Subject: Welding robot arms for our training centres

Dear design office,

Our agency runs the state's vocational training centres and buys by open tender. We want a floor-mounted six-axis robot arm for MIG/MAG welding, complete with torch and wire feeder, so that trainees learn on the kind of machine they will meet at work. We expect to take 300 a year.

It must carry 6 kg at the flange, torch and holder included, with the centre of mass up to 80 mm in front of the flange. Reach is 1.42 m from the base axis to the wrist centre. We need 300° of turn at the base, 150°/s on the three main axes, 300°/s on the wrist axes, and repeatability of ±0.1 mm. Steel wire of 1.2 mm must feed evenly in every pose.

Trainees will crash it. A knock on the torch must stop the arm. A full-speed run into the end of a main axis must leave nothing that an instructor can't repair on site. With the power off, the arm must hold its pose and keep its zero.

The workshops are dusty and full of spatter, so we ask for IP54. Their hoists lift 200 kg; the dressed arm may weigh 180 kg.

The arm must fit what we have. Newer stands have eight M12 threads at ±160, ±120 and ±120, ±160 mm, and two 10 mm locating pins at ±174 mm on the centreline. Older ones have four M16 threads on a 300 mm square. Tools follow ISO 9409-1-40-4-M6. Our cabinets supply 200 V three-phase servo power.

From your pre-qualification we understand that you machine, weld, form sheet and assemble in house, and buy from forges, foundries of all kinds, moulders, extruders, gear cutters, plastics printers, platers and the usual drive and bearing makers.

Kind regards,
Head of Workshop Equipment

**Design reasoning**

## What 6 kg at 1.42 m asks of each axis

The links are 195 mm from J1 to J2, 615 to J3, then 125 up and 595 along to the wrist centre. Stretched out, that is 195 + 615 + √(595² + 125²) = 1,418 mm. The flange is 100 further on.

I estimate 17 kg for the lower arm, 22 for the elbow with its drives and the feeder, 5 for the forearm and 2 for the wrist. With the arm level, J2 holds 52 + 140 + 49 + 24 + 82 (payload) ≈ 350 N m.

| Axis | Needed, N m | Rated, N m | Set by |
|---|---|---|---|
| J1 | acceleration only | 385 | 4.77 N m motor × 101 × 0.8 |
| J2 | 350 | 400 | 4.77 × 105 × 0.8 |
| J3 | about 90 | 205 | 2.39 × 107.7 × 0.8 |
| J4 | 12, with the 6 kg 180 mm ahead of J5 and 88 mm aside | 25 | reducer |
| J5 | 12, likewise | 15 | reducer |
| J6 | 5, with all 6 kg at the torch's 88 mm offset | 11 | reducer |

About J1 the stretched arm has some 47 kg m². At 385 N m it reaches 175°/s in 0.37 s.

## Where the motors and the feeder ride

| Choice | Taken | Alternative | Why it loses |
|---|---|---|---|
| J3 drive | in the elbow | on the turret, with a parallel link | Saves 6.9 kg × 9.81 × 0.615 m = 42 N m at J2, which J2 can carry. A parallel link locks at 180°; this elbow turns 223° |
| J5, J6 motors | in fork and wrist | in the elbow, with nested shafts and bevel gears | Saves about 6 N m of J3's 205, and adds gear play at the torch |
| Feeder | on the elbow | on the turret | Saves 36 N m at J2, but the wire would be pushed through two more moving bends |
| J1 harness | up the middle of a hollow reducer | outside, with the motor on the axis | At 190 mm radius, 330° needs 1.1 m of cable to wind up in the spatter |
| Torch | beside the flange, cable in free air | cable through the wrist | An 18 mm cable needs a hollow J6 unit and pushes the J6 motor off its axis |

The torch's place has a price: its cable limits J6 in each pose.

## Joints that share bearings with their reducers

J1 to J3 use cycloidal reducers with their own main bearings, which take shocks well. J1's motor stands beside the axis and drives a gear round it, 25 to 80 teeth, so the centre stays free for a 39 mm bore. J2 and J3 have their motors on the axis, in the far end of each barrel.

J4 to J6 use strain-wave units for their low play. J4 is hollow for the wrist leads and driven by a toothed belt. A ball bearing in the nose supports the forearm ahead of the reducer. J5 also has a belt; its input shaft runs in two bearings, so belt pull stays off the wave generator. J6's motor drives directly.

Where a reducer already locates a shaft along its axis, the second bearing's outer ring slides. Otherwise the two would fight.

## Links that carry the peaks

The turret takes J2's 1,029 N m peak through a neck at the front of its tub. I estimate 70 MPa there, to be confirmed by strain gauge. Ductile iron suits that and the stop lugs: even grade 400-15 yields at 250 MPa.

The lower arm is a hollow aluminium casting, 128 mm wide at its waist. Its two side walls alone, 62 × 7 mm and about 59 from the middle, give 3.0 × 10⁶ mm⁴. Even the full J2 peak makes only 22 MPa there; A356-T6 yields at about 165.

## Crashes

Each stop on J1 to J3 is a steel pin in a polyurethane sleeve. J1's own peak presses on it with 1,150 / 0.189 = 6.1 kN and J2's with 1,029 / 0.102 = 10.1 kN, both of which it bears. At full speed the arm brings ½ × 47 × 3.05² ≈ 220 J. The 20 mm pin of unhardened C45 gives way at about 20³/6 × 305 MPa / 20 mm ≈ 20 kN, so it bends by some 11 mm, or 16 if the motor still pushes, and is meant to spare the castings. The bends at J2 and J3 have yet to be worked out. A screw down its middle would bend with it and then couldn't be unscrewed, so an M6 set screw from the side holds each pin by its foot, 27 mm below the bend.

The sleeve comes off first, then the pin. J3's pin stands 84 mm from its axis, in front of the elbow's 82 mm barrel, and would meet it after 3 of the 46 mm that it needs to leave its socket. A groove in the barrel, 34 mm wide for the sleeve and 26 further in, gives it 46 more. J2's sleeve would catch the turret's barrel by 4 mm, so that has a groove too. The pins face their grooves with J2 at 32° back from upright and J3 at 31° up from square. The inner groove leaves J3's pin 4 mm a side; if it bends further, the groove must be wider. Whether a bent pin draws out of its socket with hand tools is to be tested.

At the torch, a bought sprung switch gives 10° and opens the stop circuit.

## Pieces at 300 a year

| Pieces | Material | Process |
|---|---|---|
| Base | grey iron | sand cast, milled |
| Turret | ductile iron | sand cast, milled |
| Lower arm, elbow, forearm neck and fork | A356, aged to T6 | cored sand castings, milled |
| Hood, rear cover | A356 | sand cast, milled |
| Wrist body, cap, motor adapter, fork covers, torch clamp | 6061-T6 | milled |
| Nose ring, hand collar, port covers, J5 input housing | 6061-T6 | turned |
| Centre gear, pinion | 16MnCr5 | hobbed, case-hardened |
| Nose hub | 16MnCr5 | turned, case-hardened, ground |
| Tubes, shafts, pins, tool flange | C45; guard tube stainless | turned |
| Plates and brackets | S235; torch bracket S355 | laser, some bent |
| Arm lid, conduit duct | 5052-H32 | laser; duct bent |
| Conduit clamps | POM | milled |
| Lead guides and shroud | PA12 | powder printed |
| Encoder battery board | FR4 | etched, populated |

Sand casting suits hollow links in these numbers; die-casting tools would serve too few parts. It asks for draft, 1.3 to 3° on most faces, rounded inside corners and openings to carry the cores. The lower arm's two windows do that and are then closed by a lid.

Motors, reducers, bearings, belts, seals, feeder and torch are bought.

## Leads across six turning joints

At J1, 600 mm of torsion cable lies free between two clips. At ±165° it twists 275° per metre. Two 18 mm conduits carry the leads past J2 and J3 in free bows. They limit J3 to 140° upward, beyond which the lower arm would pinch them.

The wrist leads pass through J4's hollow shaft. Two flat cables wound like a clock spring cross J5, and can be changed without the J6 motor. Wire, gas and current end at couplings on the turret's far side, away from the conduits. Their run from there to the cell isn't in the model yet; it must follow J1's 330°. The wire liner should bend to no less than R 150. Feeder and torch are insulated from the arm.

## Building and servicing it

The arm is built upward from its base: J1 reducer, turret, J1 and J2 drives, then the lower arm. Elbow and wrist are built on the bench and bolted on. The harness comes in three looms with plugs that pass every opening on their way. Each joint has a notch in both links; one 4 mm key resets any zero. 

## Check against the brief

| Target | Verdict |
|---|---|
| 6 kg, 80 mm ahead of the flange | Met for holding torque, on estimated masses; J2 is tightest, 350 of 400 N m |
| Reach 1.42 m | Met only as rounded: 1,418 mm, 2 mm under an exact 1,420 |
| 300° at the base | Met: 330° |
| 150 and 300°/s | Met by motor speed: 175 at least on J1 to J3, 330 at least on the wrist |
| ±0.1 mm | To be tested; at full reach it is 15 arcseconds of J1, whose gears alone have 13 of play (0.12 mm / 60 mm / 31.54). The reducers' lost motion must be added up first |
| Even wire feed | To be tested in folded poses |
| Knock on the torch | Collision switch fitted; stopping distance to be tested |
| Repair after a full-speed crash | To be tested: pin and sleeve are the parts meant to go. Each pin is held below its bend, and J3's has 3 + 46 = 49 mm in which to leave its 46 mm socket; whether a bent one draws out with hand tools isn't known yet |
| Pose and zero with power off | Brakes on all six motors and battery-backed encoders are fitted, the battery for 2.4 Ah / 0.6 mA = 4,000 hours; J2's brake must hold 350 / 105 = 3.3 N m at the motor, to be tested |
| IP54 | To be tested; the base's two open 6 mm weep holes need dust filters before that |
| 180 kg | 159 kg estimated; to be weighed |
| Both stands, ISO flange, 200 V | Met in sizes; on the older stands the M16 screws need washers, as their holes have no spot faces. For the newer ones, one pin hole must become a slot to take up spacing. Whether the cabinets' amplifiers give 28 A peaks and read these encoders is a question for the agency |

Weak spots I accept:
- J6 at its full 600°/s runs its motor at the 5,000 rpm limit.
- The torch cable decides how far J6 may turn. How far in each pose stays open until it is measured and set in the controller.
- The thread angles on the three cycloidal outputs must be checked against the ordered units' drawings before turret and lower arm are drilled.

design.py (build123d, millimetres) builds the pieces and their assembly, and ends with product, the parts list, where each made piece names the folder of its shop programs. Its other words: bodies: what moves as one, the first standing still; joins: how the copies of a body hold; joints: a tree, each at 0 in the pose drawn; couples: gears, screws, belts and cables; cables: drawn only; order: each copy with the way it comes from, and how far; show: about six seconds of the product at work; stands: false if it is held, hung or bolted down; mounted: what a wall, door or bench holds; part_of: the larger machine; yearly: how many are made in a year; spec: the ratings, loads, sizes and flows of such a product; drives: what moves each axis; tools: tool points with their payload. Part 1 of 5:

FILE: design.py
"""Six-axis arc welding robot: 6 kg payload, 1.42 m reach, wire feeder on the elbow."""

import functools
import itertools
import math

from build123d import *


def polar(radius, angle, about=(0, 0)):
    return about[0] + radius * math.cos(math.radians(angle)), about[1] + radius * math.sin(math.radians(angle))


def ring(count, d, start=0, about=(0, 0)):
    return [polar(d / 2, start + 360 * k / count, about) for k in range(count)]


def corners(a, b, about=(0, 0)):
    return [(about[0] + i * a, about[1] + j * b) for i in (-1, 1) for j in (-1, 1)]


def in_threes(d, step, start=0):
    """Three groups of three on a circle."""
    return [polar(d / 2, start + 120 * group + step * k) for group in range(3) for k in (-1, 0, 1)]


def shifted(points, about):
    return [(a + about[0], b + about[1]) for a, b in points]


def turned_by(points, angle):
    return [polar(math.hypot(a, b), math.degrees(math.atan2(b, a)) + angle) for a, b in points]


# Axes. The turret's x points along the arm, y along the shoulder axis, away from the lower arm.
SHOULDER = (195, 400)  # J2, forward of J1 and above the foot
ARM = 615  # J2 to J3
RISE = 125  # J3 to J4
REACH = 595  # J3 to the wrist centre, along the forearm
HAND = 100  # wrist centre to the tool face
FRONT, SWING = -90, -27  # the base's front, and the arm's heading
LEAN, DROOP, TILT = 21, 52, 38  # lower arm from upright, forearm from level, hand from the forearm
J1_RANGE, J2_RANGE, J4_RANGE, J5_RANGE, J6_RANGE = (-165, 165), (-75, 135), (-180, 180), (-130, 130), (-360, 360)
J3_RANGE = (-140, 83)  # from a square elbow; further back, the lower arm would pinch the conduits at the elbow's boss

# Shop sizes
PITCH = {3: 0.5, 4: 0.7, 5: 0.8, 6: 1, 8: 1.25, 10: 1.5, 12: 1.75}
CLEAR = {3: 3.4, 4: 4.5, 5: 5.5, 6: 6.6, 8: 9, 10: 11, 12: 13.5}
COUNTERBORE = {3: 6, 4: 8, 5: 10, 6: 11, 8: 15, 10: 18, 12: 20}
HEAD = {3: 5.5, 4: 7, 5: 8.5, 6: 10, 8: 13, 10: 16, 12: 18}
DRAFT, LEAD, PLAY, RUN, TIGHT = 1.3, 0.8, 0.04, 0.1, 0.02  # degrees; lead-in chamfer; taken off a spigot, off what turns, and off a press seat
BLEND = 5  # inside corners of castings
SLIP = 0.02  # play of a bearing ring that floats along its axis
DOWEL, DOWEL_LONG, DOWEL_IN = 6, 24, 10  # the dowel of a carrier stands out so far that it guides its link before any seat does
DOWEL_ROOM = DOWEL_LONG - DOWEL_IN + 2
PIN, PIN_LONG = 4, 10  # dowels that clock the forearm, the wrist and the torch
SLOT_PLAY = 1  # along a slot in which a dowel only clocks its piece
PLUG, PLUG_THREAD = 8, 14  # grease plugs
HUB_WASHERS = {10: (20, 10.5, 2), 8: (16, 8.4, 1.6)}  # ISO 7089, between steel heads and the aluminium arm

# Servo motors: flange, its thickness, length, pilot, its height, bolt circle, bolt, shaft, its length, plug height, depth of its threads
MOTOR_100 = dict(side=100, flange=10, long=170, pilot=95, rim=4, circle=115, bolt=8, shaft=19, out=55, plug=24, thread=12)
MOTOR_80 = dict(side=80, flange=8, long=148, pilot=70, rim=4, circle=90, bolt=6, shaft=19, out=35, plug=20, thread=14)
MOTOR_60 = dict(side=60, flange=8, long=116, pilot=50, rim=3, circle=70, bolt=4, shaft=14, out=30, plug=7)
MOTOR_40 = dict(side=40, flange=6, long=106, pilot=30, rim=2.5, circle=46, bolt=3, shaft=8, out=25, plug=5)
MOTOR_CORD, MOTOR_RECESS = 1.5, (4.2, 1.15)  # O-ring round a pilot; how much wider its recess is, and how deep
STATOR_END, BRAKE_END, POWER_AT, ENCODER_AT = 0.56, 0.8, 0.68, 0.9  # shares of a motor's length
COLLAR, KEY, KEY_HIGH, FLAT = 5, 6, 2.6, 0.5  # shaft shoulder, DIN 6885 key of a 19 shaft, flat of a small one

# Cycloidal reducers, from the case's mounting face: flange, pilot, carrier and their bolt circles
# A carrier's threads stand in threes on the pillars between its cranks; the drawing of the unit that is ordered confirms their angles
RV50C = dict(d=222, pilot=182, play=0.12, rear=10, flange=25, nose=52, face=58, carrier=176, hole=64, hollow=57, case_bolt=10, bolt=10,
             case_bolts=ring(8, 204, 22.5), bolts=in_threes(152, 14.5), dowel=[polar(76, 28)], seal=130)
RV42N = dict(d=159, pilot=134, play=0.08, rear=23.5, flange=20, nose=36, face=42, carrier=118, hole=34, case_bolt=6, bolt=10,
             case_bolts=ring(16, 147, 11.25), bolts=in_threes(90, 27, 90), dowel=[polar(52, 103.5)], seal=60)
RV25N = dict(d=133, pilot=113, play=0.08, rear=20, flange=18, nose=36, face=42, carrier=94, hole=34, case_bolt=5, bolt=8,
             case_bolts=ring(16, 123, 11.25), bolts=in_threes(70, 28, 90), dowel=[polar(41, 104)], seal=46)
CARRIER_SEAT, CORD, SQUEEZED, CASE_RING_Z = 4, 2, 1.5, -4.65  # depth of a carrier's seat; O-ring cord, groove depth and place
# Strain-wave units, from the case's rear face
WAVE20 = dict(d=90, flange=25, output=70, face=34, pilot=30, sleeve=28, bore=21, tail=16, case_bolts=ring(8, 82), bolts=ring(8, 42, 22.5), dowel=[(21, 0)])
WAVE17 = dict(d=62, flange=10, nose_d=47, nose=21, output=40, face=26.5, pilot=12, register=34, cam=(5, 14),
              case_bolts=[polar(28, s * a) for s in (1, -1) for a in (45, 90, 135)], inner=ring(6, 22), outer=ring(8, 33, 22.5), dowel=[(0, 16)])
# Ball bearings and lip seals: bore, outside, width
B6812, B6814, B6809, B6805, B698 = (60, 78, 10), (70, 90, 10), (45, 58, 7), (25, 37, 7), (8, 19, 6)
SLEEVE_SEAL, NOSE_SEAL, HAND_SEAL = (45, 62, 7), (75, 90, 8), (40, 47, 4)
# Glands: thread, across flats, height, bore, thread length
GLAND_20, GLAND_32, GLAND_36 = (20, 27, 22, 15.5, 8), (32, 36, 24, 26, 8), (36, 42, 26, 31, 8)
GLAND_PITCH, GLAND_SEAT, CONDUIT_IN = 1.5, 8, 12  # how much wider than the flats a gland's seat is; how deep a conduit sits in its gland
LOOM_JOINT, LEAD_JOINT, LEAD_JOINT_R = (22, 44), (7, 10, 24), 1.5  # mated in-line connectors of the looms and of the small motors' leads
TIE, PRINTED = (4.8, 1), 0.4  # a cable tie's width and thickness; play of a printed piece

# The J1 harness is gripped by two lined P-clips, one on the connector plate and one on the turret, on the axis
# Between them 600 of torsion cable lie free, in a loop in the cellar and up the sleeve: 275 degrees a metre at the ends of the range
BUNDLE, CLIP_T, CLIP_W, CLIP_TAB, CLIP_ARM = 24, 2.5, 15, 2, 24  # the clip's bore, band with lining, width, tab, and the way to its screw
CLIP_R, CLIP_BOLT, STRIP_T, STRIP_CORNER = BUNDLE / 2 + CLIP_T, 5, 3, 4
# The angles that carry them: width, foot, leg, the foot's screw and its holes, and the clip's thread across and up the leg
TONGUE = dict(wide=24, foot=24, leg=108, bolt=4, bolts=[(16, -6), (16, 6)], clip=(0, 98))
POST = dict(wide=38, foot=30, leg=130, bolt=5, bolts=[(20, -10), (20, 10)], clip=(13, 21))
TONGUE_AT, POST_AT, POST_THREAD = (25, 56), (CLIP_R, -CLIP_ARM - POST["clip"][0]), 11
TONGUE_BOLTS, POST_BOLTS = shifted(turned_by(TONGUE["bolts"], -90), TONGUE_AT), shifted(POST["bolts"], POST_AT)

# Base
FOOT, FOOT_CUT, FOOT_T = 370, 42, 18
DRUM, DRUM_WALL, LIP, LIP_Z, BASE_TOP = 324, 11, 334, 198, 212
LAND_Z, V_RING = 206, (313, 6.5, 8)  # a V-ring stands on the land round a spigot and seals under the turret: bore, section, fitted width
GUTTER, WEEPS, WEEP, WEEP_DEEP = 87, (40, 145), 6, 21  # holes at the rear that keep the gutter round the J1 reducer dry
ANCHORS, ANCHORED = corners(160, 120) + corners(120, 160), 13  # how far the screws go into the table
FOOT_HOLE, FOOT_HOLES = 18, corners(150, 150)
FOOT_PINS, FOOT_PIN = [(-174, 0), (174, 0)], (10, 12)  # reamed from below, for the stand's locating pins
EYES, EYE, EYE_SEAT = corners(170, 84), 10, 26  # for four DIN 580 eye bolts, by which it is lifted with the arm folded along x
DECK, DECK_D, DECK_WELL, DECK_UNDER, DECK_WEB = 89, 252, 77, 64, 69  # reducer seat
DECK_BOSS, DECK_BOSS_D = 58, 96  # keeps the sleeve's threads blind
DRAIN_TURN, DRAIN_Z, DRAIN_POINT = 135, 78.5, 2  # J1 grease drain, out through the drum, and its drill point
FLOOR_RECESS, FLOOR_T, FLOOR_BOLTS, FLOOR_THREAD, SILL = (326, 5), 2, ring(4, 313, 45), 10, 12  # plate under the cable cellar
BOX_W, BOX_Y, BOX_TOP, BOX_WALL = 204, 218, 130, 14  # connector box behind the drum
TOWER_W, TOWER_Y, TOWER_TOP, J1_STOP = 68, 217, 189, (0, 189)  # carries the J1 stop
PLATE_T, PLATE_Z, PLATE_THREAD = 4, (3, 128), 11  # connector plate
PLATE_BOLTS = [(s * 93, z) for s in (-1, 1) for z in (12, 66, 120)]
SOCKETS, SOCKET_FLANGE, SOCKET_BACK = [(-29, 44), (58, 44)], 3, 18  # power and signal
POWER_FLANGE, POWER_HOLE, POWER_BOLTS = (113, 43.4), (82, 35), corners(51.5, 16)  # heavy-duty bulkhead housing of size 16B
SOCKET_D, SOCKET_BOLTS = 40, 20  # round signal socket of size 28
SOCKET_SCREWS = shifted(POWER_BOLTS, SOCKETS[0]) + corners(SOCKET_BOLTS, SOCKET_BOLTS, SOCKETS[1])
EARTH, BASE_EARTH, BOX_FLOOR = [(74, 98)], [(0, 94)], DRUM / 2 + 2  # earth screws of plate and base, one for each terminal
EARTH_BOSS, EARTH_Y, TOOTHED, TERMINAL_T = 24, BOX_Y - 32, (10, 5.3, 0.8), 1  # boss with a bare milled face, toothed washer, terminal
BOARD, BOARD_AT, BOARD_HOLES, STANDOFF, STANDOFF_HOLE = (76, 34, 1.6), (-40, 95), corners(34, 13), 12, 4.2  # encoder battery board
BOARD_CORNER, BOARD_HOLE, BOARD_IN, BOARD_OUT = 2, 3.2, 32, -8  # and where its plugs stand
PACK, PACK_AT, PACK_EARS = (34, 32, 18), (36, 95), 22
PACK_SCREWS = shifted([(-PACK_EARS, 0), (PACK_EARS, 0)], PACK_AT)
SLEEVE, SLEEVE_BORE, SLEEVE_TOP, SLEEVE_FLANGE, SLEEVE_FOOT = 45, 39, 231, 86, 7  # cable sleeve
SLEEVE_BOLTS, SLEEVE_RING, CABLE_WAY = ring(4, 76, 45), 50, 44

# J1 gears
MODULE, WHEEL_TEETH, PINION_TEETH, BACKLASH = 1.5, 80, 25, 0.06
J1_MOTOR = (-MODULE * (WHEEL_TEETH + PINION_TEETH) / 2, 0)
J1_PAD, WHEEL_Z, WHEEL_W, WHEEL_HUB, WHEEL_KEY = 218, 163, 16, (70, 19), (12, 33)
J1_POCKET = (MOTOR_100["side"] + 3, MOTOR_100["side"] + 3, 11)
PINION_W, PINION_HUB, PINION_LONG, WASHER = 18, 32, 51, (26, 6.4, 4)
GEAR_ROOM, PINION_ROOM, PINION_FLOOR = 128, 46, 151

# Turret
DISC_Z, DISC_TOP, DISC_RIM = LAND_Z + V_RING[2], 230, 18
SKIRT_Z, SKIRT_T = LAND_Z + 2, 3  # hangs round the V-ring and keeps spatter off it
HUB_D, HUB_Z = 190, DECK + RV50C["face"] - CARRIER_SEAT
TUB_R, TUB_HALF, TUB_FRONT, TUB_WALL, TUB_FLOOR, TUB_TOP = 151, 101, 100, 10, 229, 310
J1_BOLT_SEAT, J1_PLUG = 203, [polar(52, 0), polar(52, 75)]  # counterbores; grease inlet and vent
END_PLAY = 0.5  # behind the outer rings of the J1 bearing and the J4 tube bearing, which slide in their seats
SEAL_Z = WHEEL_Z + WHEEL_HUB[1] + B6812[2] + END_PLAY + 1
BARREL_R, CASE_Y, BARREL_Y, BARREL_BORE = 86, -32, 85, 74
NECK_FRONT, NECK_BLEND = 138, 70
COVE_X, COVE_Z, COVE = 118, 298, 8  # the neck is one with the tub's front wall up to a round cove behind the barrel
HAUNCH, HAUNCH_TURN = [(HUB_D / 2 - 1, 164), (144, SKIRT_Z)], (-28, 48)  # under the disc, it leads the neck's moment into the hub
J2_PAD, J3_PAD, INPUT_HOLE = 12, 10, 50  # motor seats
DOG, DOG_W, DOG_BLEND = 214, 44, 16
PORT_R, PORT_BORE, PORT_BOLTS, PORT_T, PORT_GLANDS = 42, 62, 72, 5, [(0, -18), (0, 18)]
TURRET_PORT, TURRET_PORT_Y = (54, 270), -134
J2_GLAND, J2_LEADS = (48, 268), [(9, (5, 0)), (6, (-6, 0))]  # a split gland, whose bore passes a motor plug beside the other lead; its leads
LOOM_AT = (CLIP_R + STRIP_T + LOOM_JOINT[0], -35, 364)  # four loom connectors stand tied to the post under the hood
# The bracket that carries the welding leads round with the turret, and its pad on the tub
HANGER_X, HANGER_T, HANGER_BEND, HANGER_Y, HANGER_FOOT = -20, 6, 8, TUB_HALF + 3, -82
HANGER_Z, HANGER_HEAD, HANGER_BOLTS = (243, 303), (238, 318, 146, 226), corners(12, 18, (-60, 273))
COUPLINGS, COUPLING_D, COUPLING_LONG = [(258, 166), (258, 206), (298, 206), (298, 166)], 20, 36  # wire, gas, control, welding current
HOOD_BOLTS = [(x, s * (TUB_HALF - TUB_WALL / 2)) for x in (-85, -7, 71) for s in (-1, 1)]
HOOD_FLANGE, HOOD_WALL, HOOD_EDGE = 6, 4, 16
HOOD_LINE = [(-140, 384), (-104, 416), (88, 468)]  # its back, from the rear to the shoulder
HOOD_REAR, HOOD_WIDE, HOOD_STEP = 60, 66, -38  # half widths, and where it widens

# Stops of J1 to J3: a pin of unhardened steel in a polyurethane sleeve, with its foot in a bored socket, meets a cast lug
STOP, ELBOW_STOP = dict(d=20, foot=28, sleeve=40), dict(d=18, foot=26, sleeve=32)
STOP_DEEP, STOP_PROUD, STOP_SCREW, STOP_GAP, STOP_LEVER = 46, 35, 6, 1.5, 20
STOP_HELD, STOP_FLAT = 27, (1, 7)  # how far down its socket a set screw holds a pin; depth and width of the flat that it meets
SLEEVE_LONG, SLEEVE_GRIP = 33, 0.3
J2_STOP_R, J2_STOP_TURN, J3_STOP_R, J3_STOP_TURN = 102, 32, 84, 31
# Lugs: from and to which radius; thickness of the rear one and of the front one, each at its root and its tip; far end along y
J2_LUG, J2_LUG_W, J2_LUG_Y, J2_RELIEF = (68, 108), ((48, 19), (48, 48)), 40, 82
J2_TOE = (50, 10)  # the rear one stands on a rib that runs on before its face, under the sleeve
J3_LUG, J3_LUG_W, J3_LUG_Y = (62, 98), ((30, 30), (30, 30)), 18

# Lower arm: half widths along its length
ARM_IN, SLAB_Y, RIB_Y, ARM_WALL, RIB_WALL = -70, -132, -162, 7, 12
RIB_BEVEL = 6  # inside, under the rib's foot, so that the wall stays even there
LUG_TIP = ARM_IN + STOP_LEVER
SLAB = [(0, 88), (60, 86), (130, 78), (215, 69), (320, 65), (430, 64), (540, 65), (ARM, 66)]
RIB = [(0, 80), (45, 76), (115, 56), (190, 41), (300, 36), (410, 37), (490, 46), (560, 56), (ARM, 58)]
HUB_FLOOR, J2_RECESS, J3_RECESS = -96, 112, 88
PLUG_BOSS, HUB_POCKET = (20, 3), (28, 10)  # cast on either side of a hub's middle, where the arm is bolted down to be machined
ARM_WINDOWS, ARM_WINDOW = [(0, 215), (0, 410)], (62, 130)
ARM_LID, ARM_LID_Z, ARM_LID_T = (98, 370), 312, 2
ARM_LID_BOLTS = [(s * 42, ARM_LID_Z + z) for s in (-1, 1) for z in (-165, 0, 165)]
CONDUIT, CONDUIT_GRIPPED, CONDUIT_X = 18, 17.6, 15
CONDUIT_Y = RIB_Y - CONDUIT_GRIPPED / 2
CLAMP, CLAMP_HOLES, CLAMPS_Z = (55, 44, 24), 12, (142, 314, 486)
CLAMP_BOLTS = [(0, z + s * CLAMP_HOLES) for z in CLAMPS_Z for s in (-1, 1)]
DUCT_W, DUCT_T = 61, 2

# Elbow: sections along the forearm (x, near, far, bottom, top, corner)
BOX = [(-38, -57, 101, 64, 191, 16), (88, -57, 101, 64, 191, 16), (108, -57, 88, 65, 189, 26), (128, -57, 60, 67, 183, 48)]
BOX_ROOM = [(-28, -50, 94, 75, 184, 10), (82, -50, 94, 75, 184, 10), (98, -48, 72, 77, 180, 18)]
BOX_REAR, BOX_FRONT = BOX[0][0], BOX[-1][0]
ELBOW_R, ELBOW_Y, ELBOW_BORE, GUSSET, GUSSET_Y, J3_RELIEF = 82, 85, 66, (116, 74), 20, 69
ELBOW_PORT, ELBOW_PORT_Y, ELBOW_PORT_TURN = (15, 132), -62, 45  # its glands stand in line with the lower arm at the J3 stop
PADS_X, PAD_W, PAD_TOP, PAD_Y = (-18, 74), 24, 200, (-50, 56)
PAD_BOLTS = [(x, y) for x in PADS_X for y in (-34, 40)]
REAR_DEEP, REAR_WALL, REAR_SEAT, REAR_BOSS = 44, 4, 37, 8.5
REAR_BOLTS = [(y, z) for y in (-44, 88) for z in (77, 178)]
J3_GLAND, J3_LEADS = (65, 101), [(6, (-6, 0)), (6, (1, 0)), (4, (7, 0))]  # a split gland, as on the turret
# The shroud round the drive tube: outside and bore at its rear and at its front, where it widens
SHROUD, SHROUD_FRONT, SHROUD_FLARE, SHROUD_FLANGE, SHROUD_KEY = (34, 30), (45, 41), (78, 85), (60, 3), 6
ELBOW_JOINTS_X, ELBOW_JOINTS_TURN = 38, 40  # the six connectors of the J4 to J6 leads are tied on it in two rows, toward the port
ELBOW_ROWS = [(SHROUD[0] + LEAD_JOINT[1]) / 2 + row * (LEAD_JOINT[1] + TIE[1]) for row in (0, 1)]
ELBOW_JOINTS = [(k * LEAD_JOINT[0], row) for k in (-1, 0, 1) for row in ELBOW_ROWS]
LEAD_HOLE, LEAD_AT = 24, (-28, 160)
J4_AXIS, J4_X, J4_MOTOR = (0, RISE), 108, (59.5, RISE)  # centres for a 240-3M belt
J4_WINDOW, J4_WINDOW_RISE, J4_FRONT_HOLE = (66, 73), 4, 56
MOTOR_PLATE_T, J4_PLATE, J4_PLATE_BOLTS = 4, (62, 102), corners(12, 43, (0, 4))
TUBE_END, TUBE_BORE, TUBE_SOCKET, TUBE_TOP, TUBE_SCREW = -58, 21, 38, 106, 99  # J4 drive tube
TUBE_FLAT, TUBE_FLAT_W = 15, 6  # where the pulley's screw bears
GUARD, GUARD_BORE, GUARD_SEAT, GUARD_END = 19, 16, 18, TUBE_END - 1  # the guard tube inside it
NOSE_D, NOSE_END, NOSE_BOLTS, NOSE_BEARING, NOSE_SEAT = 112, 166, ring(6, 101, 30), 145, 32

# Bought HTD 3M pulleys: teeth, bore, width, hub, its length. Only those on the motors have flanges, so a belt slips on from the side
TOOTH, GROOVE_D, GROOVE_DEEP, TOOTH_TIP, PITCH_LINE, BELT_T, RIM_T, RIM_HIGH = 3, 1.9, 1.28, 0.3, 0.38, 1.2, 1, 1.5
J4_WHEEL = dict(teeth=48, bore=25, wide=10, hub=38, hub_long=8, screw=4, flanged=False)
J4_PINION = dict(teeth=32, bore=14, wide=10, hub=26, hub_long=8, screw=4, flanged=True)
J5_PULLEY = dict(teeth=24, bore=8, wide=7, hub=16, hub_long=6, screw=3, flanged=False)
J5_PINION = dict(J5_PULLEY, flanged=True)
J4_BELT_X, J5_BELT_Y = -48, 66

# Forearm
HUB_X, HUB_T, HUB_BORE, HUB_CORNER, HUB_PILOT = J4_X + WAVE20["face"], 4, 64, 0.6, 2.5  # the steel cup between J4's output and the neck
HUB_PIN_LONG, HUB_PIN_IN = 16, 8  # a dowel, pressed home in the neck, slides through the cup into the output and ends 1 short of its hole's floor
NECK_X, NECK_WEB, NECK_SPOT, NECK_FLANGE = HUB_X + HUB_T, 13, 50, (108, 168, 175)
HUB_SHOULDER, HUB_LONG = NOSE_BEARING + B6814[2] - HUB_X, NECK_FLANGE[1] - 0.5 - HUB_X
NECK = [(175, 76, 20), (230, 74, 18), (392, 68, 17)]  # x, across, corner
NECK_WALL, JOINT_X, JOINT, JOINT_PILOT, JOINT_BOLTS, JOINT_DOWEL = 5, 404, (88, 94, 5), 64, corners(37.5, 41.5), [(0, 39)]
JOINT_BACK, JOINT_SEAT, JOINT_SEAT_R = 390, 393, 42
J5_JOINTS, J5_JOINTS_X = [(-38.5, 22), (-50.5, 22.5)], 452  # connectors of the J5 leads: each hangs on its leads beside the encoder, under the lead cover
FORK_R, FORK_HALF, FORK_GAP, FORK_ROOT = 36, 44, 34, 520
FORK_FLARE, FLARE_BLEND = (422, 468), 120  # where it narrows from the joint's height to its own
HEAD_POCKET = (414, 28, FORK_R + 0.5, 4)  # at each corner of the flare, for the joint's screws: from x, from y, from z, corner
FORK_ROOM, FORK_WINDOW, FORK_THROAT = (414, 511, 28), (424, 508, 26), 40
J5_MOTOR, J5_WINDOW, J5_PLATE, J5_PLATE_BOLTS = (REACH - 132, 0), (52, 46), (76, 48), corners(31, 16)  # centres for a 336-3M belt
J5_SPACER = (10, 4.3, 8)  # under each screw of the motor's plate
# Two bearings carry J5's input shaft, so that the belt doesn't pull on the wave generator: their housing's flange, spigot and nose
INPUT_FLANGE, INPUT_SPIGOT, INPUT_NOSE = 3, 4, 27
INPUT_WEB, INPUT_COLLAR, INPUT_SPACER = (17, 3), 11, (11, 8.1, 3.1)  # the web between them; the spacer between their inner rings leaves 0.1 of end play
INPUT_JOURNAL = B698[0] + 0.006  # k5
INPUT_SEAT = MOTOR_40["shaft"] + 0.03  # s6 in the wave generator's H7 bore; this press fit carries J5's drive
INPUT_BEARINGS = (-INPUT_SPIGOT, B698[2] + INPUT_SPACER[2] - INPUT_SPIGOT)
INPUT_SHIM, INPUT_SHIM_Z = (*INPUT_SPACER[:2], 1), INPUT_BEARINGS[1] + B698[2]  # through it the pulley backs the inner rings against the wave generator's thrust
COVER_X, BELT_COVER, LEAD_COVER, COVER_WALL, COVER_EDGE, COVER_ROOM = 408, 39, 14, 2, 4, (26.5, 33.5)
BELT_SEAT, LEAD_SEAT, COVER_BLEND = 34, 11, 25  # under the heads of their screws; where the room widens round J5
COVER_BOLTS = [(x, s * 30.5) for x in (415, 488, 552) for s in (-1, 1)]
PANEL_X, PANEL_W, PANEL_T, PANEL_EDGE = (462, REACH + 18), 36, 2, 1.5  # raised on the lead cover
# J6 is fed across J5 by two flat cables, plugged at both ends and wound as a clock spring from a guide on the fork to a hub on the trunnion
FLAT_CABLE, COIL_SLOT, COIL_Y = 1.2, 2.2, -50.5  # thickness; the slots that grip both; their middle
GUIDE, GUIDE_HIGH, GUIDE_FLOOR, GUIDE_SEAT = (510, 560, -25.5, 3), 11.5, 1.5, 5
GUIDE_BOLTS, GUIDE_JOINTS_X, GUIDE_JOINTS_Z, GUIDE_SLOT = [(519, -2), (552, -5)], 513, (-20, -12), (549, -20)
COIL_HUB, COIL_HIGH, COIL_SEAT, COIL_BOLTS = 31, 9, 4, ring(2, 22.5)
COIL_ARC, COIL_ARC_AT = 11, (8, 0)  # the curved slot in the hub
COIL_R, COIL_ANGLES = (30, 20), (270, 1040)  # as drawn; over J5's range its 355 make 2 to 2.75 turns, and bend to no less than 13 thicknesses

# Wrist
WRIST, WRIST_X, WRIST_ROOM = (64, 70, 10), (-30, 48), (-27, 21, 24, 7)
WRIST_BOLTS, WRIST_DOWEL, ADAPTER_T = corners(21, 29.5), (3, 8), 12
WRIST_DOWEL_ROOM = WRIST_DOWEL[1] / 2 + 1
J6_SCREW_Z, ACCESS, ACCESS_THREAD = 6.5, 4, 6  # the set screw of the J6 wave generator, and the plugged hole that reaches it
CAP_DEEP, CAP_WALL, CAP_EDGE, CAP_BOLTS, CAP_SEAT = 33, 3, 6, [(0, -29), (0, 29)], 10
J5_Y = FORK_HALF + WAVE17["flange"]
J6_X, J6_CLOCK = WRIST_X[1] + ADAPTER_T, 22.5
TRUNNION_PILOT, TRUNNION_BORE, TRUNNION_BOLTS, TRUNNION_RIM = 31, 14, ring(4, 38, 45), (49, 2)
TRUNNION_FLOAT = 0.2  # its bearing centres it on J5 before the screws are tightened
J6_JOINTS, J6_JOINTS_Y = [(-47, -20), (-47, 20)], -8  # connectors of the J6 motor's own leads, beside its encoder under the cap
COLLAR_D, COLLAR_LONG, COLLAR_SEAT = 66, 16, 12.5
TOOL_RIM, TOOL_D, TOOL_T, TOOL_RECESS, TOOL_BOLTS, TOOL_DOWEL = 64, 50, 6, (25, 6), ring(4, 40, 45), [(20, 0)]  # ISO 9409-1-40-4-M6

# Torch and feeder
TORCH_Y, TORCH_D, TORCH_X, TORCH_BEND, TORCH_NOZZLE, NOZZLE_LONG = -88, 40, (46, 82, 222, 270), (60, 35), 135, 75
BRACKET_T, BRACKET_W, BRACKET_BEND, BRACKET_Y, BRACKET_END = 6, 60, 8, -44, 216
SADDLE_W, SADDLE_T, SADDLE_X, SADDLE_GAP, SADDLE_CAP, SADDLE_SEAT, SADDLE_BOLTS, SADDLE_FOOT = 72, 30, 184, 1, 30, 16, 27, 12
SADDLE_MIDDLE = SADDLE_X + SADDLE_T / 2
SADDLE_PINS, TORCH_KEY = 24, 4  # dowels to the bracket; how far a dowel reaches into the handle
BRACKET_PINS = [(s * SADDLE_PINS, SADDLE_MIDDLE - HAND) for s in (-1, 1)]  # a hole and a slot
CENTRING_STEM, CENTRING_HIGH = 16, 5.5  # the plug that centres the bracket on the flange
TOOL_DOWEL_SEAT, TOOL_DOWEL_LONG = DOWEL - TIGHT, 10  # the dowel is pressed flush into the bracket and enters the flange's H7 pin hole
SWITCH_D, SWITCH_END, BALL_X, BALL_D, NECK_D, GIVE = 48, 258, 238, 26, 16, 10  # collision switch, its sprung seat, and the degrees that it gives
CARRIER, CARRIER_T = (-96, 176, 62), 5
INSULATORS, INSULATOR = [(x, y) for x in (-85, 165) for y in (-48, 48)], (20, 32, 13)
FEEDER, FEEDER_HIGH, FEEDER_FOOT, WIRE_Z = (-75, 155, 68), 160, 4, 74
FEEDER_Z = PAD_TOP + CARRIER_T + INSULATOR[1]
INLETS = [(0, WIRE_Z + 10), (-28, 34), (0, 30), (28, 24)]  # wire, gas, control, welding current
INLET_SIZES = [(18, 52), (14, 46), (20, 30), (22, 16)]
STOP_OUTLET, STOP_OUTLET_LONG = (66, 18), 14  # of the collision switch's pair, on the far side
FEEDER_WINDOWS, FEEDER_SCREWS = [(-51, 50, 30), (54, 143, 20)], [(-58, 12), (104, 12)]  # on each side
SOCKET_CIRCLE = 62  # of the screws round the torch's socket

# Zero marks: a notch in both links of each joint, into which one flat key drops at zero
# Each is the face that it is cut from, its depth, the middle of its round end, and the way that it runs out
MARK = 4
MARKS = {
    "Base": [("+Z", LAND_Z, 6, (LIP / 2 - 3, 0), 0)],
    "Turret": [("-Z", SKIRT_Z, 4, (0, LIP / 2 - 3), 90), ("-Y", CASE_Y, 6, polar(BARREL_R - 3, 0, SHOULDER), 0)],
    "Lower arm": [("+Y", ARM_IN, 6, (SLAB[0][1] - 5, 0), 0), ("+Y", ARM_IN, 6, (4 - SLAB[-1][1], ARM), 180)],
    "Elbow housing": [("-Y", CASE_Y, 6, (4 - ELBOW_R, 0), 180)],
    "Nose ring": [("+Z", NOSE_END - BOX_FRONT, 6, (NOSE_D / 2 - 3, 0), 0)],
    "Forearm neck": [("-X", NECK_FLANGE[1], 6, (NECK_FLANGE[0] / 2 - 1, 0), 0)],
    "Forearm fork": [("+Z", FORK_R, 3, (REACH, FORK_GAP + 4), 270)],
    "Wrist body": [("+Y", WRIST[0] / 2, 9, (0, WRIST[1] / 2 - 4), 90)],
    "Hand collar": [("+Z", COLLAR_LONG, 6, (COLLAR_D / 2 - 2, 0), 0)],
    "Tool flange": [("-Z", J6_X + WAVE17["face"] - HAND, 8, polar(TOOL_RIM / 2 - 1, J6_CLOCK), J6_CLOCK)],
}

# Where each link stands
BASE = Pos(0, 0, ANCHORED)
TURRET = BASE * Rot(0, 0, SWING)
LOWER = TURRET * Pos(SHOULDER[0], 0, SHOULDER[1]) * Rot(0, LEAN, 0)
ELBOW = LOWER * Pos(0, 0, ARM) * Rot(0, DROOP - LEAN, 0)
FORE = ELBOW * Pos(0, 0, RISE)
HEAD_AT = FORE * Pos(REACH, 0, 0) * Rot(0, TILT, 0)


def stop_faces(stop, radius, turn, ends):
    """The angles, from x toward z, of the two lug faces that a stop's sleeve meets just past the ends of a range."""
    beyond = math.degrees(math.asin(stop["sleeve"] / 2 / radius)) + STOP_GAP
    return [90 - (turn + end + way * beyond) for way, end in zip((-1, 1), ends)]


J2_FACES = stop_faces(STOP, J2_STOP_R, J2_STOP_TURN, J2_RANGE)
J3_FACES = stop_faces(ELBOW_STOP, J3_STOP_R, 180 - J3_STOP_TURN, (-J3_RANGE[1], -J3_RANGE[0]))
ARM_STOPS = [(STOP, polar(J2_STOP_R, 90 - J2_STOP_TURN)), (ELBOW_STOP, polar(J3_STOP_R, J3_STOP_TURN - 90, (0, ARM)))]

# Features. A face is named by the way it looks and its coordinate; points on it are given on the other two axes.
WAYS = {"+X": (1, 0, 0), "-X": (-1, 0, 0), "+Y": (0, 1, 0), "-Y": (0, -1, 0), "+Z": (0, 0, 1), "-Z": (0, 0, -1)}
ACROSS = {"X": (0, 1, 0), "Y": (1, 0, 0), "Z": (1, 0, 0)}
MIDDLE = [(0, 0)]
ABOVE, BELOW = (Align.CENTER, Align.CENTER, Align.MIN), (Align.CENTER, Align.CENTER, Align.MAX)
CUT = Mode.SUBTRACT


def on(way, at, points=MIDDLE):
    """A place at each point of a face, its z looking out of the face."""
    k = "XYZ".index(way[1])
    return [Plane((*p[:k], at, *p[k:]), x_dir=ACROSS[way[1]], z_dir=WAYS[way]).location for p in points]


def bore(way, at, d, depth, points=MIDDLE):
    with Locations(*on(way, at, points)):
        Cylinder(d / 2, depth, align=BELOW, mode=CUT)


def seat(way, at, d, depth, points=MIDDLE):
    """A bore with a lead-in."""
    bore(way, at, d, depth, points)
    with Locations(*on(way, at, points)):
        Cone(d / 2, d / 2 + LEAD, LEAD, align=BELOW, mode=CUT)


def tap(way, at, size, depth, points=MIDDLE):
    """A blind thread, drilled two pitches deeper."""
    bore(way, at, size, depth, points)
    bore(way, at, size - PITCH[size], depth + 2 * PITCH[size], points)


def spigot(way, at, d, high, points=MIDDLE):
    """A round boss with a lead-in."""
    with Locations(*on(way, at, points)):
        Cylinder(d / 2, high - LEAD, align=ABOVE)
        with Locations((0, 0, high)):
            Cone(d / 2, d / 2 - LEAD, LEAD, align=BELOW)


def slot_outline(way, at, d, point, centre=(0, 0)):
    """Close on a dowel's flanks, with play toward the spigot or the other dowel that centres the piece."""
    face = Plane(on(way, at)[0])
    middle, other = (face.to_local_coords(place.position) for place in on(way, at, [point, centre]))
    with BuildSketch(face) as slot:
        SlotCenterPoint(middle, middle + (other - middle).normalized() * SLOT_PLAY / 2, d + SLIP)
    return slot.sketch


def dowel_slot(way, at, d, depth, point, centre=(0, 0)):
    extrude(slot_outline(way, at, d, point, centre), amount=depth, dir=-Vector(WAYS[way]), mode=CUT)


def zero_marks(name):
    for way, at, deep, point, angle in MARKS[name]:
        face = Plane(on(way, at)[0])
        inner, outer = (face.to_local_coords(place.position) for place in on(way, at, [point, polar(2 * MARK, angle, point)]))
        with BuildSketch(face) as notch:
            SlotCenterPoint((inner + outer) / 2, outer, MARK)
        extrude(notch.sketch, amount=deep, both=True, mode=CUT)


def stop_socket(way, at, stop, point):
    seat(way, at, stop["foot"], STOP_DEEP, [point])


def gland_seat(way, at, size, depth, point):
    bore(way, at, size[0], depth, [point])
    bore(way, at, size[1] + GLAND_SEAT, 1, [point])


def spin(*profile, mode=Mode.ADD):
    """Revolves (diameter, z) corners about z."""
    with BuildSketch(Plane.XZ) as half:
        Polygon(*[(d / 2, z) for d, z in profile], align=None)
    revolve(half.sketch, Axis.Z, mode=mode)


def drawn_both_ways(outline, near, far, edge=0):
    """A cast body from an outline in the parting plane y = 0, with draft to both sides and a round far edge."""
    with BuildPart() as body:
        extrude(outline, amount=far, dir=(0, 1, 0), taper=DRAFT)
        if edge:
            fillet(body.faces().sort_by(Axis.Y)[-1].edges(), edge)
        extrude(outline, amount=-near, dir=(0, -1, 0), taper=DRAFT)
    return body.part


def roof(bottom, top, half):
    """All between two heights, drawn in toward both sides of y = 0."""
    fall = half * math.tan(math.radians(DRAFT))
    with BuildPart() as body:
        with BuildSketch(Plane.YZ):
            Polygon((0, bottom), (half, bottom + fall), (half, top - fall), (0, top), (-half, top - fall), (-half, bottom + fall), align=None)
        extrude(amount=2 * half, both=True)
    return body.part


def block(x0, x1, y0, y1, corner=0, mode=Mode.ADD):
    """A rectangle between four edges."""
    with Locations(((x0 + x1) / 2, (y0 + y1) / 2)):
        if corner:
            RectangleRounded(x1 - x0, y1 - y0, corner, mode=mode)
        else:
            Rectangle(x1 - x0, y1 - y0, mode=mode)


def lugs(about, faces, radii, thicknesses, toe=(0, 0)):
    """Outlines of a joint's two stop lugs, each behind its face."""
    with BuildSketch(Plane.XZ) as outlines:
        for angle, (root, tip), way in zip(faces, thicknesses, (1, -1)):
            outline = [(radii[0], -way * toe[0]), (radii[1], -way * toe[1]), (radii[1], way * tip), (radii[0], way * root)]
            with Locations(Pos(*about) * Rot(0, 0, angle)):
                Polygon(*outline[::way], align=None)
        fillet(outlines.vertices(), 3)
    return outlines.sketch


def blend(builder, radius=BLEND):
    """Rounds the corners in which the last feature meets the rest."""
    fillet(builder.edges(Select.NEW), radius)


def near_to(shapes, *point):
    return min(shapes, key=lambda s: (s.center() - Vector(*point)).length)


# ---------------------------------------------------------------- base

@functools.cache
def base_skin():
    with BuildPart() as part:
        with BuildSketch() as foot:
            Rectangle(FOOT, FOOT)
            chamfer(foot.vertices(), FOOT_CUT)
            block(-BOX_W / 2, BOX_W / 2, 0, BOX_Y)
            fillet([v for v in foot.vertices() if v.Y < BOX_Y], 12)
        extrude(amount=FOOT_T)
        with BuildSketch(Plane.XZ) as drum:
            Polygon((0, 1), (DRUM / 2 + 10, 1), (DRUM / 2 + 10, FOOT_T), (DRUM / 2, FOOT_T), (DRUM / 2, LIP_Z - 5),
                    (LIP / 2, LIP_Z), (LIP / 2, BASE_TOP), (0, BASE_TOP), align=None)
            fillet(near_to(drum.vertices(), DRUM / 2, FOOT_T), 5)
        revolve(axis=Axis.Z)
        with BuildSketch(Plane.XY.offset(FOOT_T)):
            block(-BOX_W / 2, BOX_W / 2, 100, BOX_Y + 10)
        extrude(amount=BOX_TOP - FOOT_T, taper=DRAFT)
        with BuildSketch(Plane.XY.offset(BOX_TOP - 1)):
            block(-TOWER_W / 2, TOWER_W / 2, 140, TOWER_Y, 10)
        extrude(amount=TOWER_TOP - BOX_TOP + 1, taper=DRAFT)
        fillet([e for e in part.edges() if abs(e.center().Z - BOX_TOP) < 0.01 and abs(e.center().X) < BOX_W / 2 - 9 and e.center().Y < BOX_Y], BLEND)
        split(bisect_by=Plane.XZ.offset(-BOX_Y))
    return part.part


@functools.cache
def base_well():
    """The room above the deck."""
    r = DRUM / 2 - DRUM_WALL
    with BuildPart() as room:
        with BuildSketch(Plane.XZ) as half:
            Polygon((0, DECK + 3), (RV50C["d"] / 2 + 5, DECK + 3), (RV50C["d"] / 2 + 12, GUTTER), (r - 2, GUTTER), (r + 2, BASE_TOP + 10), (0, BASE_TOP + 10), align=None)
            fillet(near_to(half.vertices(), r, DECK), 6)
        revolve(axis=Axis.Z)
    return room.part


@functools.cache
def base_cellar():
    """The room under the deck, open to the connector box."""
    r, inside = DRUM / 2 - DRUM_WALL, BOX_W / 2 - BOX_WALL - 2
    with BuildPart() as room:
        with BuildSketch(Plane.XZ) as half:
            Polygon((0, -10), (r, -10), (r, DECK_WEB), (RV50C["d"] / 2 + 10, DECK_WEB), (RV50C["d"] / 2, DECK_UNDER),
                    (DECK_BOSS_D / 2 + 4, DECK_UNDER), (DECK_BOSS_D / 2, DECK_BOSS), (0, DECK_BOSS), align=None)
            fillet(near_to(half.vertices(), r, DECK_WEB), 6)
        revolve(axis=Axis.Z)
        with BuildSketch(Plane.XZ.offset(-120)):
            block(-inside, inside, SILL, DECK_WEB - 2, 6)
        extrude(amount=120 - BOX_Y - 10)
        with BuildSketch(Plane.XZ.offset(-BOX_FLOOR)):
            block(-inside, inside, SILL, BOX_TOP - BOX_WALL, 6)
        extrude(amount=BOX_FLOOR - BOX_Y - 10)
        bore("+Y", EARTH_Y + 3, EARTH_BOSS, EARTH_Y + 3 - BOX_FLOOR, BASE_EARTH)
    return room.part


def make_base():
    with BuildPart() as part:
        add(base_skin())
        add([base_well(), base_cellar()], mode=CUT)
        split(bisect_by=Plane.XY.offset(BASE_TOP), keep=Keep.BOTTOM)
        spin((V_RING[0], LAND_Z), (LIP + 2, LAND_Z), (LIP + 2, BASE_TOP), (V_RING[0] - 2 * LEAD, BASE_TOP), (V_RING[0], BASE_TOP - LEAD), mode=CUT)
        bore("+Z", DECK + 4, DECK_D, 4)
        seat("+Z", DECK, RV50C["pilot"], DECK - DECK_WELL)
        seat("+Z", DECK_WELL, SLEEVE_FLANGE, SLEEVE_FOOT - 1)
        bore("+Z", DECK_WELL, CABLE_WAY, 20)
        bore("+Z", DECK, RV50C["case_bolt"], DECK - DECK_UNDER, RV50C["case_bolts"])
        tap("+Z", DECK_WELL - SLEEVE_FOOT + 1, 4, 7, SLEEVE_BOLTS)
        with Locations(Rot(0, 0, DRAIN_TURN)):
            bore("+X", DRUM / 2, PLUG, PLUG_THREAD, [(0, DRAIN_Z)])
            bore("+X", DRUM / 2, PLUG - PITCH[PLUG], (DRUM - RV50C["pilot"]) / 2 + 1, [(0, DRAIN_Z)])
            with Locations(*on("-X", RV50C["pilot"] / 2 - 1, [(0, DRAIN_Z)])):
                Cone((PLUG - PITCH[PLUG]) / 2, 0, DRAIN_POINT, align=ABOVE, mode=CUT)
        with Locations(*[Rot(0, 0, turn) for turn in WEEPS]):
            bore("+X", DRUM / 2 + 1, WEEP, WEEP_DEEP + 1, [(0, GUTTER + WEEP / 2)])
        bore("-Z", 0, *FLOOR_RECESS)
        tap("-Z", FLOOR_RECESS[1], 4, FLOOR_THREAD, FLOOR_BOLTS)
        bore("+Y", EARTH_Y + 3, EARTH_BOSS + 1, 3, BASE_EARTH)
        tap("+Y", EARTH_Y, 5, 13, BASE_EARTH)
        bore("+Z", FOOT_T, CLEAR[12], FOOT_T, ANCHORS)
        bore("+Z", FOOT_T, COUNTERBORE[12], 1, ANCHORS)
        bore("+Z", FOOT_T, FOOT_HOLE, FOOT_T, FOOT_HOLES)
        bore("+Z", FOOT_T, EYE, FOOT_T, EYES)
        bore("+Z", FOOT_T, EYE_SEAT, 1, EYES)
        bore("-Z", 0, *FOOT_PIN, FOOT_PINS)
        stop_socket("+Z", TOWER_TOP, STOP, J1_STOP)
        bore("+Y", BOX_Y, STOP_SCREW, BOX_Y - J1_STOP[1], [(J1_STOP[0], TOWER_TOP - STOP_HELD)])
        tap("+Y", BOX_Y, 5, PLATE_THREAD, PLATE_BOLTS)
        zero_marks("Base")
    return part.part


def make_floor_plate():
    """Shuts the cable cellar from below."""
    with BuildPart() as part:
        Cylinder(FLOOR_RECESS[0] / 2 - 0.5, FLOOR_T, align=ABOVE)
        bore("+Z", FLOOR_T, CLEAR[4], FLOOR_T, FLOOR_BOLTS)
    return part.part


def make_cable_sleeve():
    """Stands on the base's deck and takes the harness through J1; the turret's seal runs on it."""
    top, rim = SLEEVE_TOP - DECK_WELL + SLEEVE_FOOT - 1, SLEEVE_FLANGE - PLAY
    with BuildPart() as part:
        spin((SLEEVE_BORE + 3, 0), (rim - 1, 0), (rim, 0.5), (rim, SLEEVE_FOOT), (SLEEVE, SLEEVE_FOOT), (SLEEVE, top - 2), (SLEEVE - 1.5, top),
             (SLEEVE_BORE + 2, top), (SLEEVE_BORE, top - 1), (SLEEVE_BORE, 1.5))
        spin((SLEEVE_RING - 0.6, 0), (SLEEVE_RING + 4.6, 0), (SLEEVE_RING + 4.6, SQUEEZED), (SLEEVE_RING - 0.6, SQUEEZED), mode=CUT)
        bore("+Z", SLEEVE_FOOT, CLEAR[4], SLEEVE_FOOT, SLEEVE_BOLTS)
        bore("+Z", SLEEVE_FOOT, COUNTERBORE[4], 3, SLEEVE_BOLTS)
    return part.part


def make_connector_plate():
    """Closes the connector box; it is zinc plated, so that it earths its sockets."""
    t = PLATE_T
    with BuildPart() as part:
        with BuildSketch(Plane.XZ):
            block(-BOX_W / 2, BOX_W / 2, *PLATE_Z, 3)
            with Locations(SOCKETS[0]):
                Rectangle(*POWER_HOLE, mode=CUT)
        extrude(amount=-t)
        bore("+Y", t, CLEAR[5], t, PLATE_BOLTS)
        bore("+Y", t, 5, t, EARTH)
        bore("+Y", t, SOCKET_D + 0.5, t, SOCKETS[1:])
        bore("+Y", t, 4, t, SOCKET_SCREWS + TONGUE_BOLTS)
        bore("+Y", t, STANDOFF_HOLE, t, shifted(BOARD_HOLES, BOARD_AT))
        bore("+Y", t, 3, t, PACK_SCREWS)
    return part.part


def angle_strip(wide, foot, leg, bolt, bolts, clip):
    """Carries a harness clip; its foot lies on z = 0 and points along x."""
    t = STRIP_T
    with BuildPart() as part:
        with BuildSketch(Plane.XZ) as side:
            Polygon((0, 0), (foot, 0), (foot, t), (t, t), (t, leg), (0, leg), align=None)
            fillet(near_to(side.vertices(), 0, 0), 2 * t)
            fillet(near_to(side.vertices(), t, t), t)
        extrude(amount=wide / 2, both=True)
        fillet(part.edges().filter_by(Axis.X).group_by(Axis.Z)[-1], STRIP_CORNER)
        bore("+Z", t, CLEAR[bolt], t, bolts)
        bore("+X", t, CLIP_BOLT, t, [clip])
    return part.part


def make_harness_tongue():
    return angle_strip(**TONGUE)


def make_harness_post():
    return angle_strip(**POST)


def make_battery_board():
    with BuildPart() as part:
        with BuildSketch():
            RectangleRounded(*BOARD[:2], BOARD_CORNER)
        extrude(amount=BOARD[2])
        bore("+Z", BOARD[2], BOARD_HOLE, BOARD[2], BOARD_HOLES)
    return part.part


# ---------------------------------------------------------------- J1 gears

def gear_outline(teeth):
    """Involute teeth of 20 degrees, the first on x."""
    pitch_r = MODULE * teeth / 2
    base, tip, root = pitch_r * math.cos(math.radians(20)), pitch_r + MODULE, pitch_r - 1.25 * MODULE

    def involute(r):
        angle = math.acos(min(base / r, 1))
        return math.tan(angle) - angle

    def half(r):
        return math.degrees((math.pi * MODULE / 2 - BACKLASH) / (2 * pitch_r) + involute(pitch_r) - involute(r))

    low, step = max(base, root + 0.3 * MODULE), 360 / teeth
    foot = half(low) + math.degrees(0.2 * MODULE / root)
    edges = []
    for at in (k * step for k in range(teeth)):
        for side in (-1, 1):
            edges.append(Edge.make_three_point_arc(*(polar(r, at + side * half(r)) for r in (low, pitch_r, tip))))
            edges.append(Edge.make_line(polar(root, at + side * foot), polar(low, at + side * half(low))))
        edges.append(Edge.make_three_point_arc(polar(tip, at - half(tip)), polar(tip, at), polar(tip, at + half(tip))))
        edges.append(Edge.make_three_point_arc(polar(root, at + foot), polar(root, at + step / 2), polar(root, at + step - foot)))
    return Face(Wire(edges))


def keyed_bore(d, long, key, reach):
    seat("+Z", long, d, long)
    seat("-Z", 0, d, 1)
    Box(reach, key, long, align=(Align.MIN, Align.CENTER, Align.MIN), mode=CUT)

def make_centre_gear():
    with BuildPart() as part:
        extrude(gear_outline(WHEEL_TEETH), amount=WHEEL_W, dir=(0, 0, 1))
        Cylinder(WHEEL_HUB[0] / 2, WHEEL_HUB[1], align=ABOVE)
        keyed_bore(B6812[0], WHEEL_HUB[1], *WHEEL_KEY)
    return part.part


def make_pinion():
    shaft = MOTOR_100["shaft"]
    with BuildPart() as part:
        extrude(gear_outline(PINION_TEETH), amount=PINION_W, dir=(0, 0, 1))
        spigot("+Z", 0, PINION_HUB, PINION_LONG)
        keyed_bore(shaft, PINION_LONG, KEY, shaft / 2 + KEY_HIGH + 0.2)
    return part.part


# ---------------------------------------------------------------- turret

def tub_plan(inset, z):
    """Round at the back, straight along the sides."""
    half, front = TUB_HALF - inset, TUB_FRONT - inset
    back, lean = -math.sqrt((TUB_R - inset) ** 2 - half ** 2), half * math.tan(math.radians(DRAFT))
    with BuildSketch(Plane.XY.offset(z)) as plan:
        with BuildLine():
            Polyline((back, -half), (front - lean, -half), (front, 0), (front - lean, half), (back, half))
            ThreePointArc((back, half), (inset - TUB_R, 0), (back, -half))
        make_face()
        fillet([v for v in plan.vertices() if abs(v.Y) > 1], 22 - inset)
    return plan.sketch


def turret_neck():
    """The tub, and the neck that grows from its front wall to the shoulder's barrel."""
    z = SHOULDER[1]
    with BuildPart() as part:
        extrude(tub_plan(0, DISC_Z + 8), amount=TUB_TOP - DISC_Z - 8, dir=(0, 0, 1))
        with BuildSketch(Plane.XZ, mode=Mode.PRIVATE) as neck:
            with Locations(SHOULDER):
                Circle(BARREL_R)
            Polygon((TUB_FRONT - TUB_WALL, DISC_Z - 20), (NECK_FRONT, DISC_Z - 20), (NECK_FRONT, z), polar(BARREL_R, 186, SHOULDER),
                    (COVE_X, COVE_Z), (TUB_FRONT - TUB_WALL, COVE_Z), align=None)
            fillet(near_to(neck.vertices(), NECK_FRONT, z - 64), NECK_BLEND)
            fillet(near_to(neck.vertices(), COVE_X, COVE_Z), COVE)
        add(drawn_both_ways(neck.sketch, CASE_Y, BARREL_Y, 5))
        fillet([e for e in part.edges(Select.NEW) if e.center().Z > DISC_Z + 9], COVE)
        split(bisect_by=Plane.XY.offset(DISC_Z + 9))
    return part.part


def turret_disc(bottom, top):
    """The disc with its dog, drawn in toward both sides."""
    half, lean = DOG_W / 2, DOG_W / 2 * math.tan(math.radians(DRAFT))
    with BuildPart() as part:
        with BuildSketch(Plane.XY.offset(bottom)) as plan:
            Circle(LIP / 2)
            Polygon((0, -half), (DOG - lean, -half), (DOG, 0), (DOG - lean, half), (0, half), align=None)
            fillet([v for v in plan.vertices() if 0 < v.X < LIP / 2 and abs(v.Y) > 1], DOG_BLEND)
        extrude(amount=top - bottom)
        add(roof(bottom, top, DOG + 1), mode=Mode.INTERSECT)
    return part.part


@functools.cache
def turret_skin():
    (first, last), (foot, brim) = HAUNCH_TURN, HAUNCH
    with BuildPart() as part:
        add(turret_disc(TOWER_TOP + STOP_LEVER, DISC_TOP))
        add(turret_neck())
        blend(part)
        with BuildPart(mode=CUT) as underside:
            Cylinder(LIP / 2 - SKIRT_T, DISC_TOP, align=ABOVE)
            add(roof(DISC_Z + 1, 2 * DISC_TOP, LIP / 2), mode=CUT)
        spin((LIP - 2 * DISC_RIM, DISC_Z), (LIP - 2 * SKIRT_T, DISC_Z), (LIP - 2 * SKIRT_T, SKIRT_Z), (LIP, SKIRT_Z), (LIP, DISC_Z + 8), (LIP - 2 * DISC_RIM, DISC_Z + 8))
        with Locations((0, 0, HUB_Z)):
            Cylinder(HUB_D / 2, DISC_Z + 8 - HUB_Z, align=ABOVE)
        with BuildSketch(Plane.XZ.rotated((0, 0, first))):
            Polygon(foot, brim, (brim[0], DISC_Z + 8), (foot[0], DISC_Z + 8), align=None)
        revolve(axis=Axis.Z, revolution_arc=last - first)
        with BuildPart() as pinion_boss:
            with Locations((*J1_MOTOR, HUB_Z)):
                Cylinder(PINION_ROOM / 2 + 8, DISC_Z - HUB_Z, align=ABOVE)
            add(roof(HUB_Z + 1, DISC_Z, HUB_D / 2), mode=Mode.INTERSECT)
        with BuildSketch(Plane.XZ, mode=Mode.PRIVATE) as motor_pad:
            block(J1_MOTOR[0] - 58, J1_MOTOR[0], J1_PAD - 26, DISC_Z + 12, 8)
        add(drawn_both_ways(motor_pad.sketch, -58, 58))
        for lug in lugs(SHOULDER, J2_FACES, J2_LUG, J2_LUG_W).faces():
            add(drawn_both_ways(lug, LUG_TIP, J2_LUG_Y))
        add(drawn_both_ways(lugs(SHOULDER, J2_FACES[:1], J2_LUG, J2_LUG_W, J2_TOE), CASE_Y, J2_LUG_Y))
        with BuildSketch(Plane.XZ.offset(1 - TUB_HALF)):
            block(HANGER_FOOT - 2, HANGER_X - HANGER_T, HANGER_Z[0] - 2, HANGER_Z[1] + 2, 6)
        extrude(amount=TUB_HALF - HANGER_Y - 1, taper=10)
        with BuildSketch(Plane.XZ.offset(TUB_HALF - 2 * TUB_WALL)):
            with Locations(TURRET_PORT):
                Circle(PORT_R + 1)
            block(0, TUB_FRONT, TUB_TOP - 0.5, TUB_TOP + 9, mode=CUT)
            block(TURRET_PORT[0] - PORT_R - 1, TURRET_PORT[0] + PORT_R + 1, DISC_Z + 5, TURRET_PORT[1])
        extrude(amount=-TURRET_PORT_Y - TUB_HALF + 2 * TUB_WALL, taper=DRAFT)
    return part.part


@functools.cache
def turret_room():
    """The tub, which holds the J1 motor, and its way out to the conduits."""
    with BuildPart() as room:
        extrude(tub_plan(TUB_WALL, TUB_FLOOR), amount=TUB_TOP - TUB_FLOOR + 8, dir=(0, 0, 1))
        fillet(room.faces().sort_by(Axis.Z)[0].edges(), 4)
        with Locations(*on("-Y", TUB_WALL + 6 - TUB_HALF, [TURRET_PORT])):
            Cylinder(PORT_BORE / 2 - 3, -TURRET_PORT_Y - TUB_HALF + TUB_WALL + 14, align=ABOVE)
    return room.part


def barrel_room(about, floor, end, radius):
    """The open end of a joint's barrel, in which its motor stands."""
    with BuildPart() as room:
        with Locations(*on("+Y", floor + 3, [about])):
            Cone(radius, radius + (end - floor) * math.tan(math.radians(2)), end - floor, align=ABOVE)
        fillet(room.faces().sort_by(Axis.Y)[0].edges(), 3)
    return room.part


def fill_plug(motor, about):
    return polar(motor["side"] / 2 + 9, 90, about)


def motor_seat(way, level, motor, about):
    """The flange squeezes an O-ring in the recess; the threads are blind, so that no grease passes it by."""
    bore(way, level, motor["pilot"], motor["rim"] + 0.5, [about])
    bore(way, level, motor["pilot"] + MOTOR_RECESS[0], MOTOR_RECESS[1], [about])
    tap(way, level, motor["bolt"], motor["thread"], ring(4, motor["circle"], 45, about))


def joint_seats(about, unit, motor, pad, radius):
    """Seats a cycloidal reducer on the near side of a barrel and its motor on the far side."""
    floor = CASE_Y + unit["rear"] + 1.5
    seat("-Y", CASE_Y, unit["pilot"], floor - CASE_Y, [about])
    tap("-Y", CASE_Y, unit["case_bolt"], 2 * unit["case_bolt"] + 4, shifted(unit["case_bolts"], about))
    bore("+Y", pad + 4, 2 * radius - 8, 4, [about])
    motor_seat("+Y", pad, motor, about)
    bore("+Y", pad, INPUT_HOLE, pad - floor, [about])
    bore("+Y", pad, PLUG, pad - floor, [fill_plug(motor, about)])


def port_seat(about, y, turn=0):
    seat("-Y", y, PORT_BORE, 4, [about])
    tap("-Y", y, 4, 9, ring(4, PORT_BOLTS, 45 + turn, about))


def make_turret():
    face, ceiling = HUB_Z + CARRIER_SEAT, WHEEL_Z + WHEEL_HUB[1] - 1
    with BuildPart() as part:
        add(turret_skin())
        add([turret_room(), barrel_room(SHOULDER, J2_PAD, BARREL_Y, BARREL_BORE)], mode=CUT)
        # From below: the carrier's seat, the gear room, bearing and seal
        seat("-Z", HUB_Z, RV50C["carrier"], CARRIER_SEAT)
        bore("-Z", face, GEAR_ROOM, ceiling - face)
        seat("-Z", ceiling, B6812[1] + SLIP, B6812[2] + 1 + END_PLAY)
        bore("-Z", ceiling, B6812[1] - 6, SEAL_Z - ceiling)
        seat("-Z", SEAL_Z, SLEEVE_SEAL[1], SLEEVE_SEAL[2])
        bore("-Z", face, SLEEVE + 3, TUB_FLOOR - face)
        bore("-Z", face, CLEAR[10], J1_BOLT_SEAT - face, RV50C["bolts"])
        dowel_slot("-Z", face, DOWEL, DOWEL_ROOM, *RV50C["dowel"])
        # From above: the motor's seat and the pinion's room
        bore("+Z", TUB_FLOOR + 4, COUNTERBORE[10], TUB_FLOOR + 4 - J1_BOLT_SEAT, RV50C["bolts"])
        with BuildSketch(Plane.XY.offset(J1_PAD)):
            with Locations(J1_MOTOR):
                RectangleRounded(*J1_POCKET)
        extrude(amount=TUB_FLOOR - J1_PAD + 4, mode=CUT)
        motor_seat("+Z", J1_PAD, MOTOR_100, J1_MOTOR)
        bore("+Z", J1_PAD, PINION_ROOM, J1_PAD - PINION_FLOOR, [J1_MOTOR])
        bore("+Z", TUB_FLOOR, PLUG, PLUG_THREAD, J1_PLUG)
        bore("+Z", TUB_FLOOR, PLUG - PITCH[PLUG], TUB_FLOOR - ceiling, J1_PLUG)
        tap("+Z", TUB_FLOOR, POST["bolt"], POST_THREAD, POST_BOLTS)
        tap("+Z", TUB_TOP, 5, 13, HOOD_BOLTS)
        bore("-Y", CASE_Y - 30, 2 * J2_RELIEF, 30, [SHOULDER])
        # A groove on top of the barrel, along which the J2 stop's sleeve comes off
        bore("-Y", CASE_Y, STOP["sleeve"] + 2, SLEEVE_LONG, [(SHOULDER[0], SHOULDER[1] + J2_STOP_R)])
        joint_seats(SHOULDER, RV42N, MOTOR_100, J2_PAD, BARREL_BORE)
        port_seat(TURRET_PORT, TURRET_PORT_Y)
        gland_seat("+Y", TUB_HALF, GLAND_36, TUB_WALL, J2_GLAND)
        bore("+Y", HANGER_Y, 6, HANGER_Y - TUB_HALF + TUB_WALL, HANGER_BOLTS)
        zero_marks("Turret")
    return part.part


def hood_dome(half, start, inset):
    """One of the hood's two widths, from start to the shoulder; with an inset, the room in it."""
    (x0, z0), (x1, z1), (x2, z2) = HOOD_LINE
    foot = TUB_TOP + (-1 if inset else 1)
    with BuildPart() as dome:
        with BuildSketch(Plane.XY.offset(foot)):
            block(start + inset, x2 - inset, inset - half, half - inset)
        extrude(amount=z2 - foot + 5, taper=DRAFT)
        with BuildSketch(Plane.XZ):
            Polygon((x0 - 9, foot), (x2, foot), (x2, z2 - inset), (x1 + inset / 2, z1 - inset), (x0 - 9 + inset, z0 - 8 - inset / 2), align=None)
        extrude(amount=half + 1, both=True, mode=Mode.INTERSECT)
        fillet([e for e in dome.edges() if e.center().Z > foot + 1], HOOD_EDGE - inset)
    return dome.part


def hood_domes(inset):
    return [hood_dome(HOOD_REAR, HOOD_LINE[0][0], inset), Pos(0, 0, 1.5 - inset / 4) * hood_dome(HOOD_WIDE, HOOD_STEP, inset)]


@functools.cache
def hood_skin():
    with BuildPart() as part:
        extrude(tub_plan(0, TUB_TOP), amount=HOOD_FLANGE, dir=(0, 0, 1), taper=DRAFT)
        add(hood_domes(0))
        blend(part, 4)
    return part.part
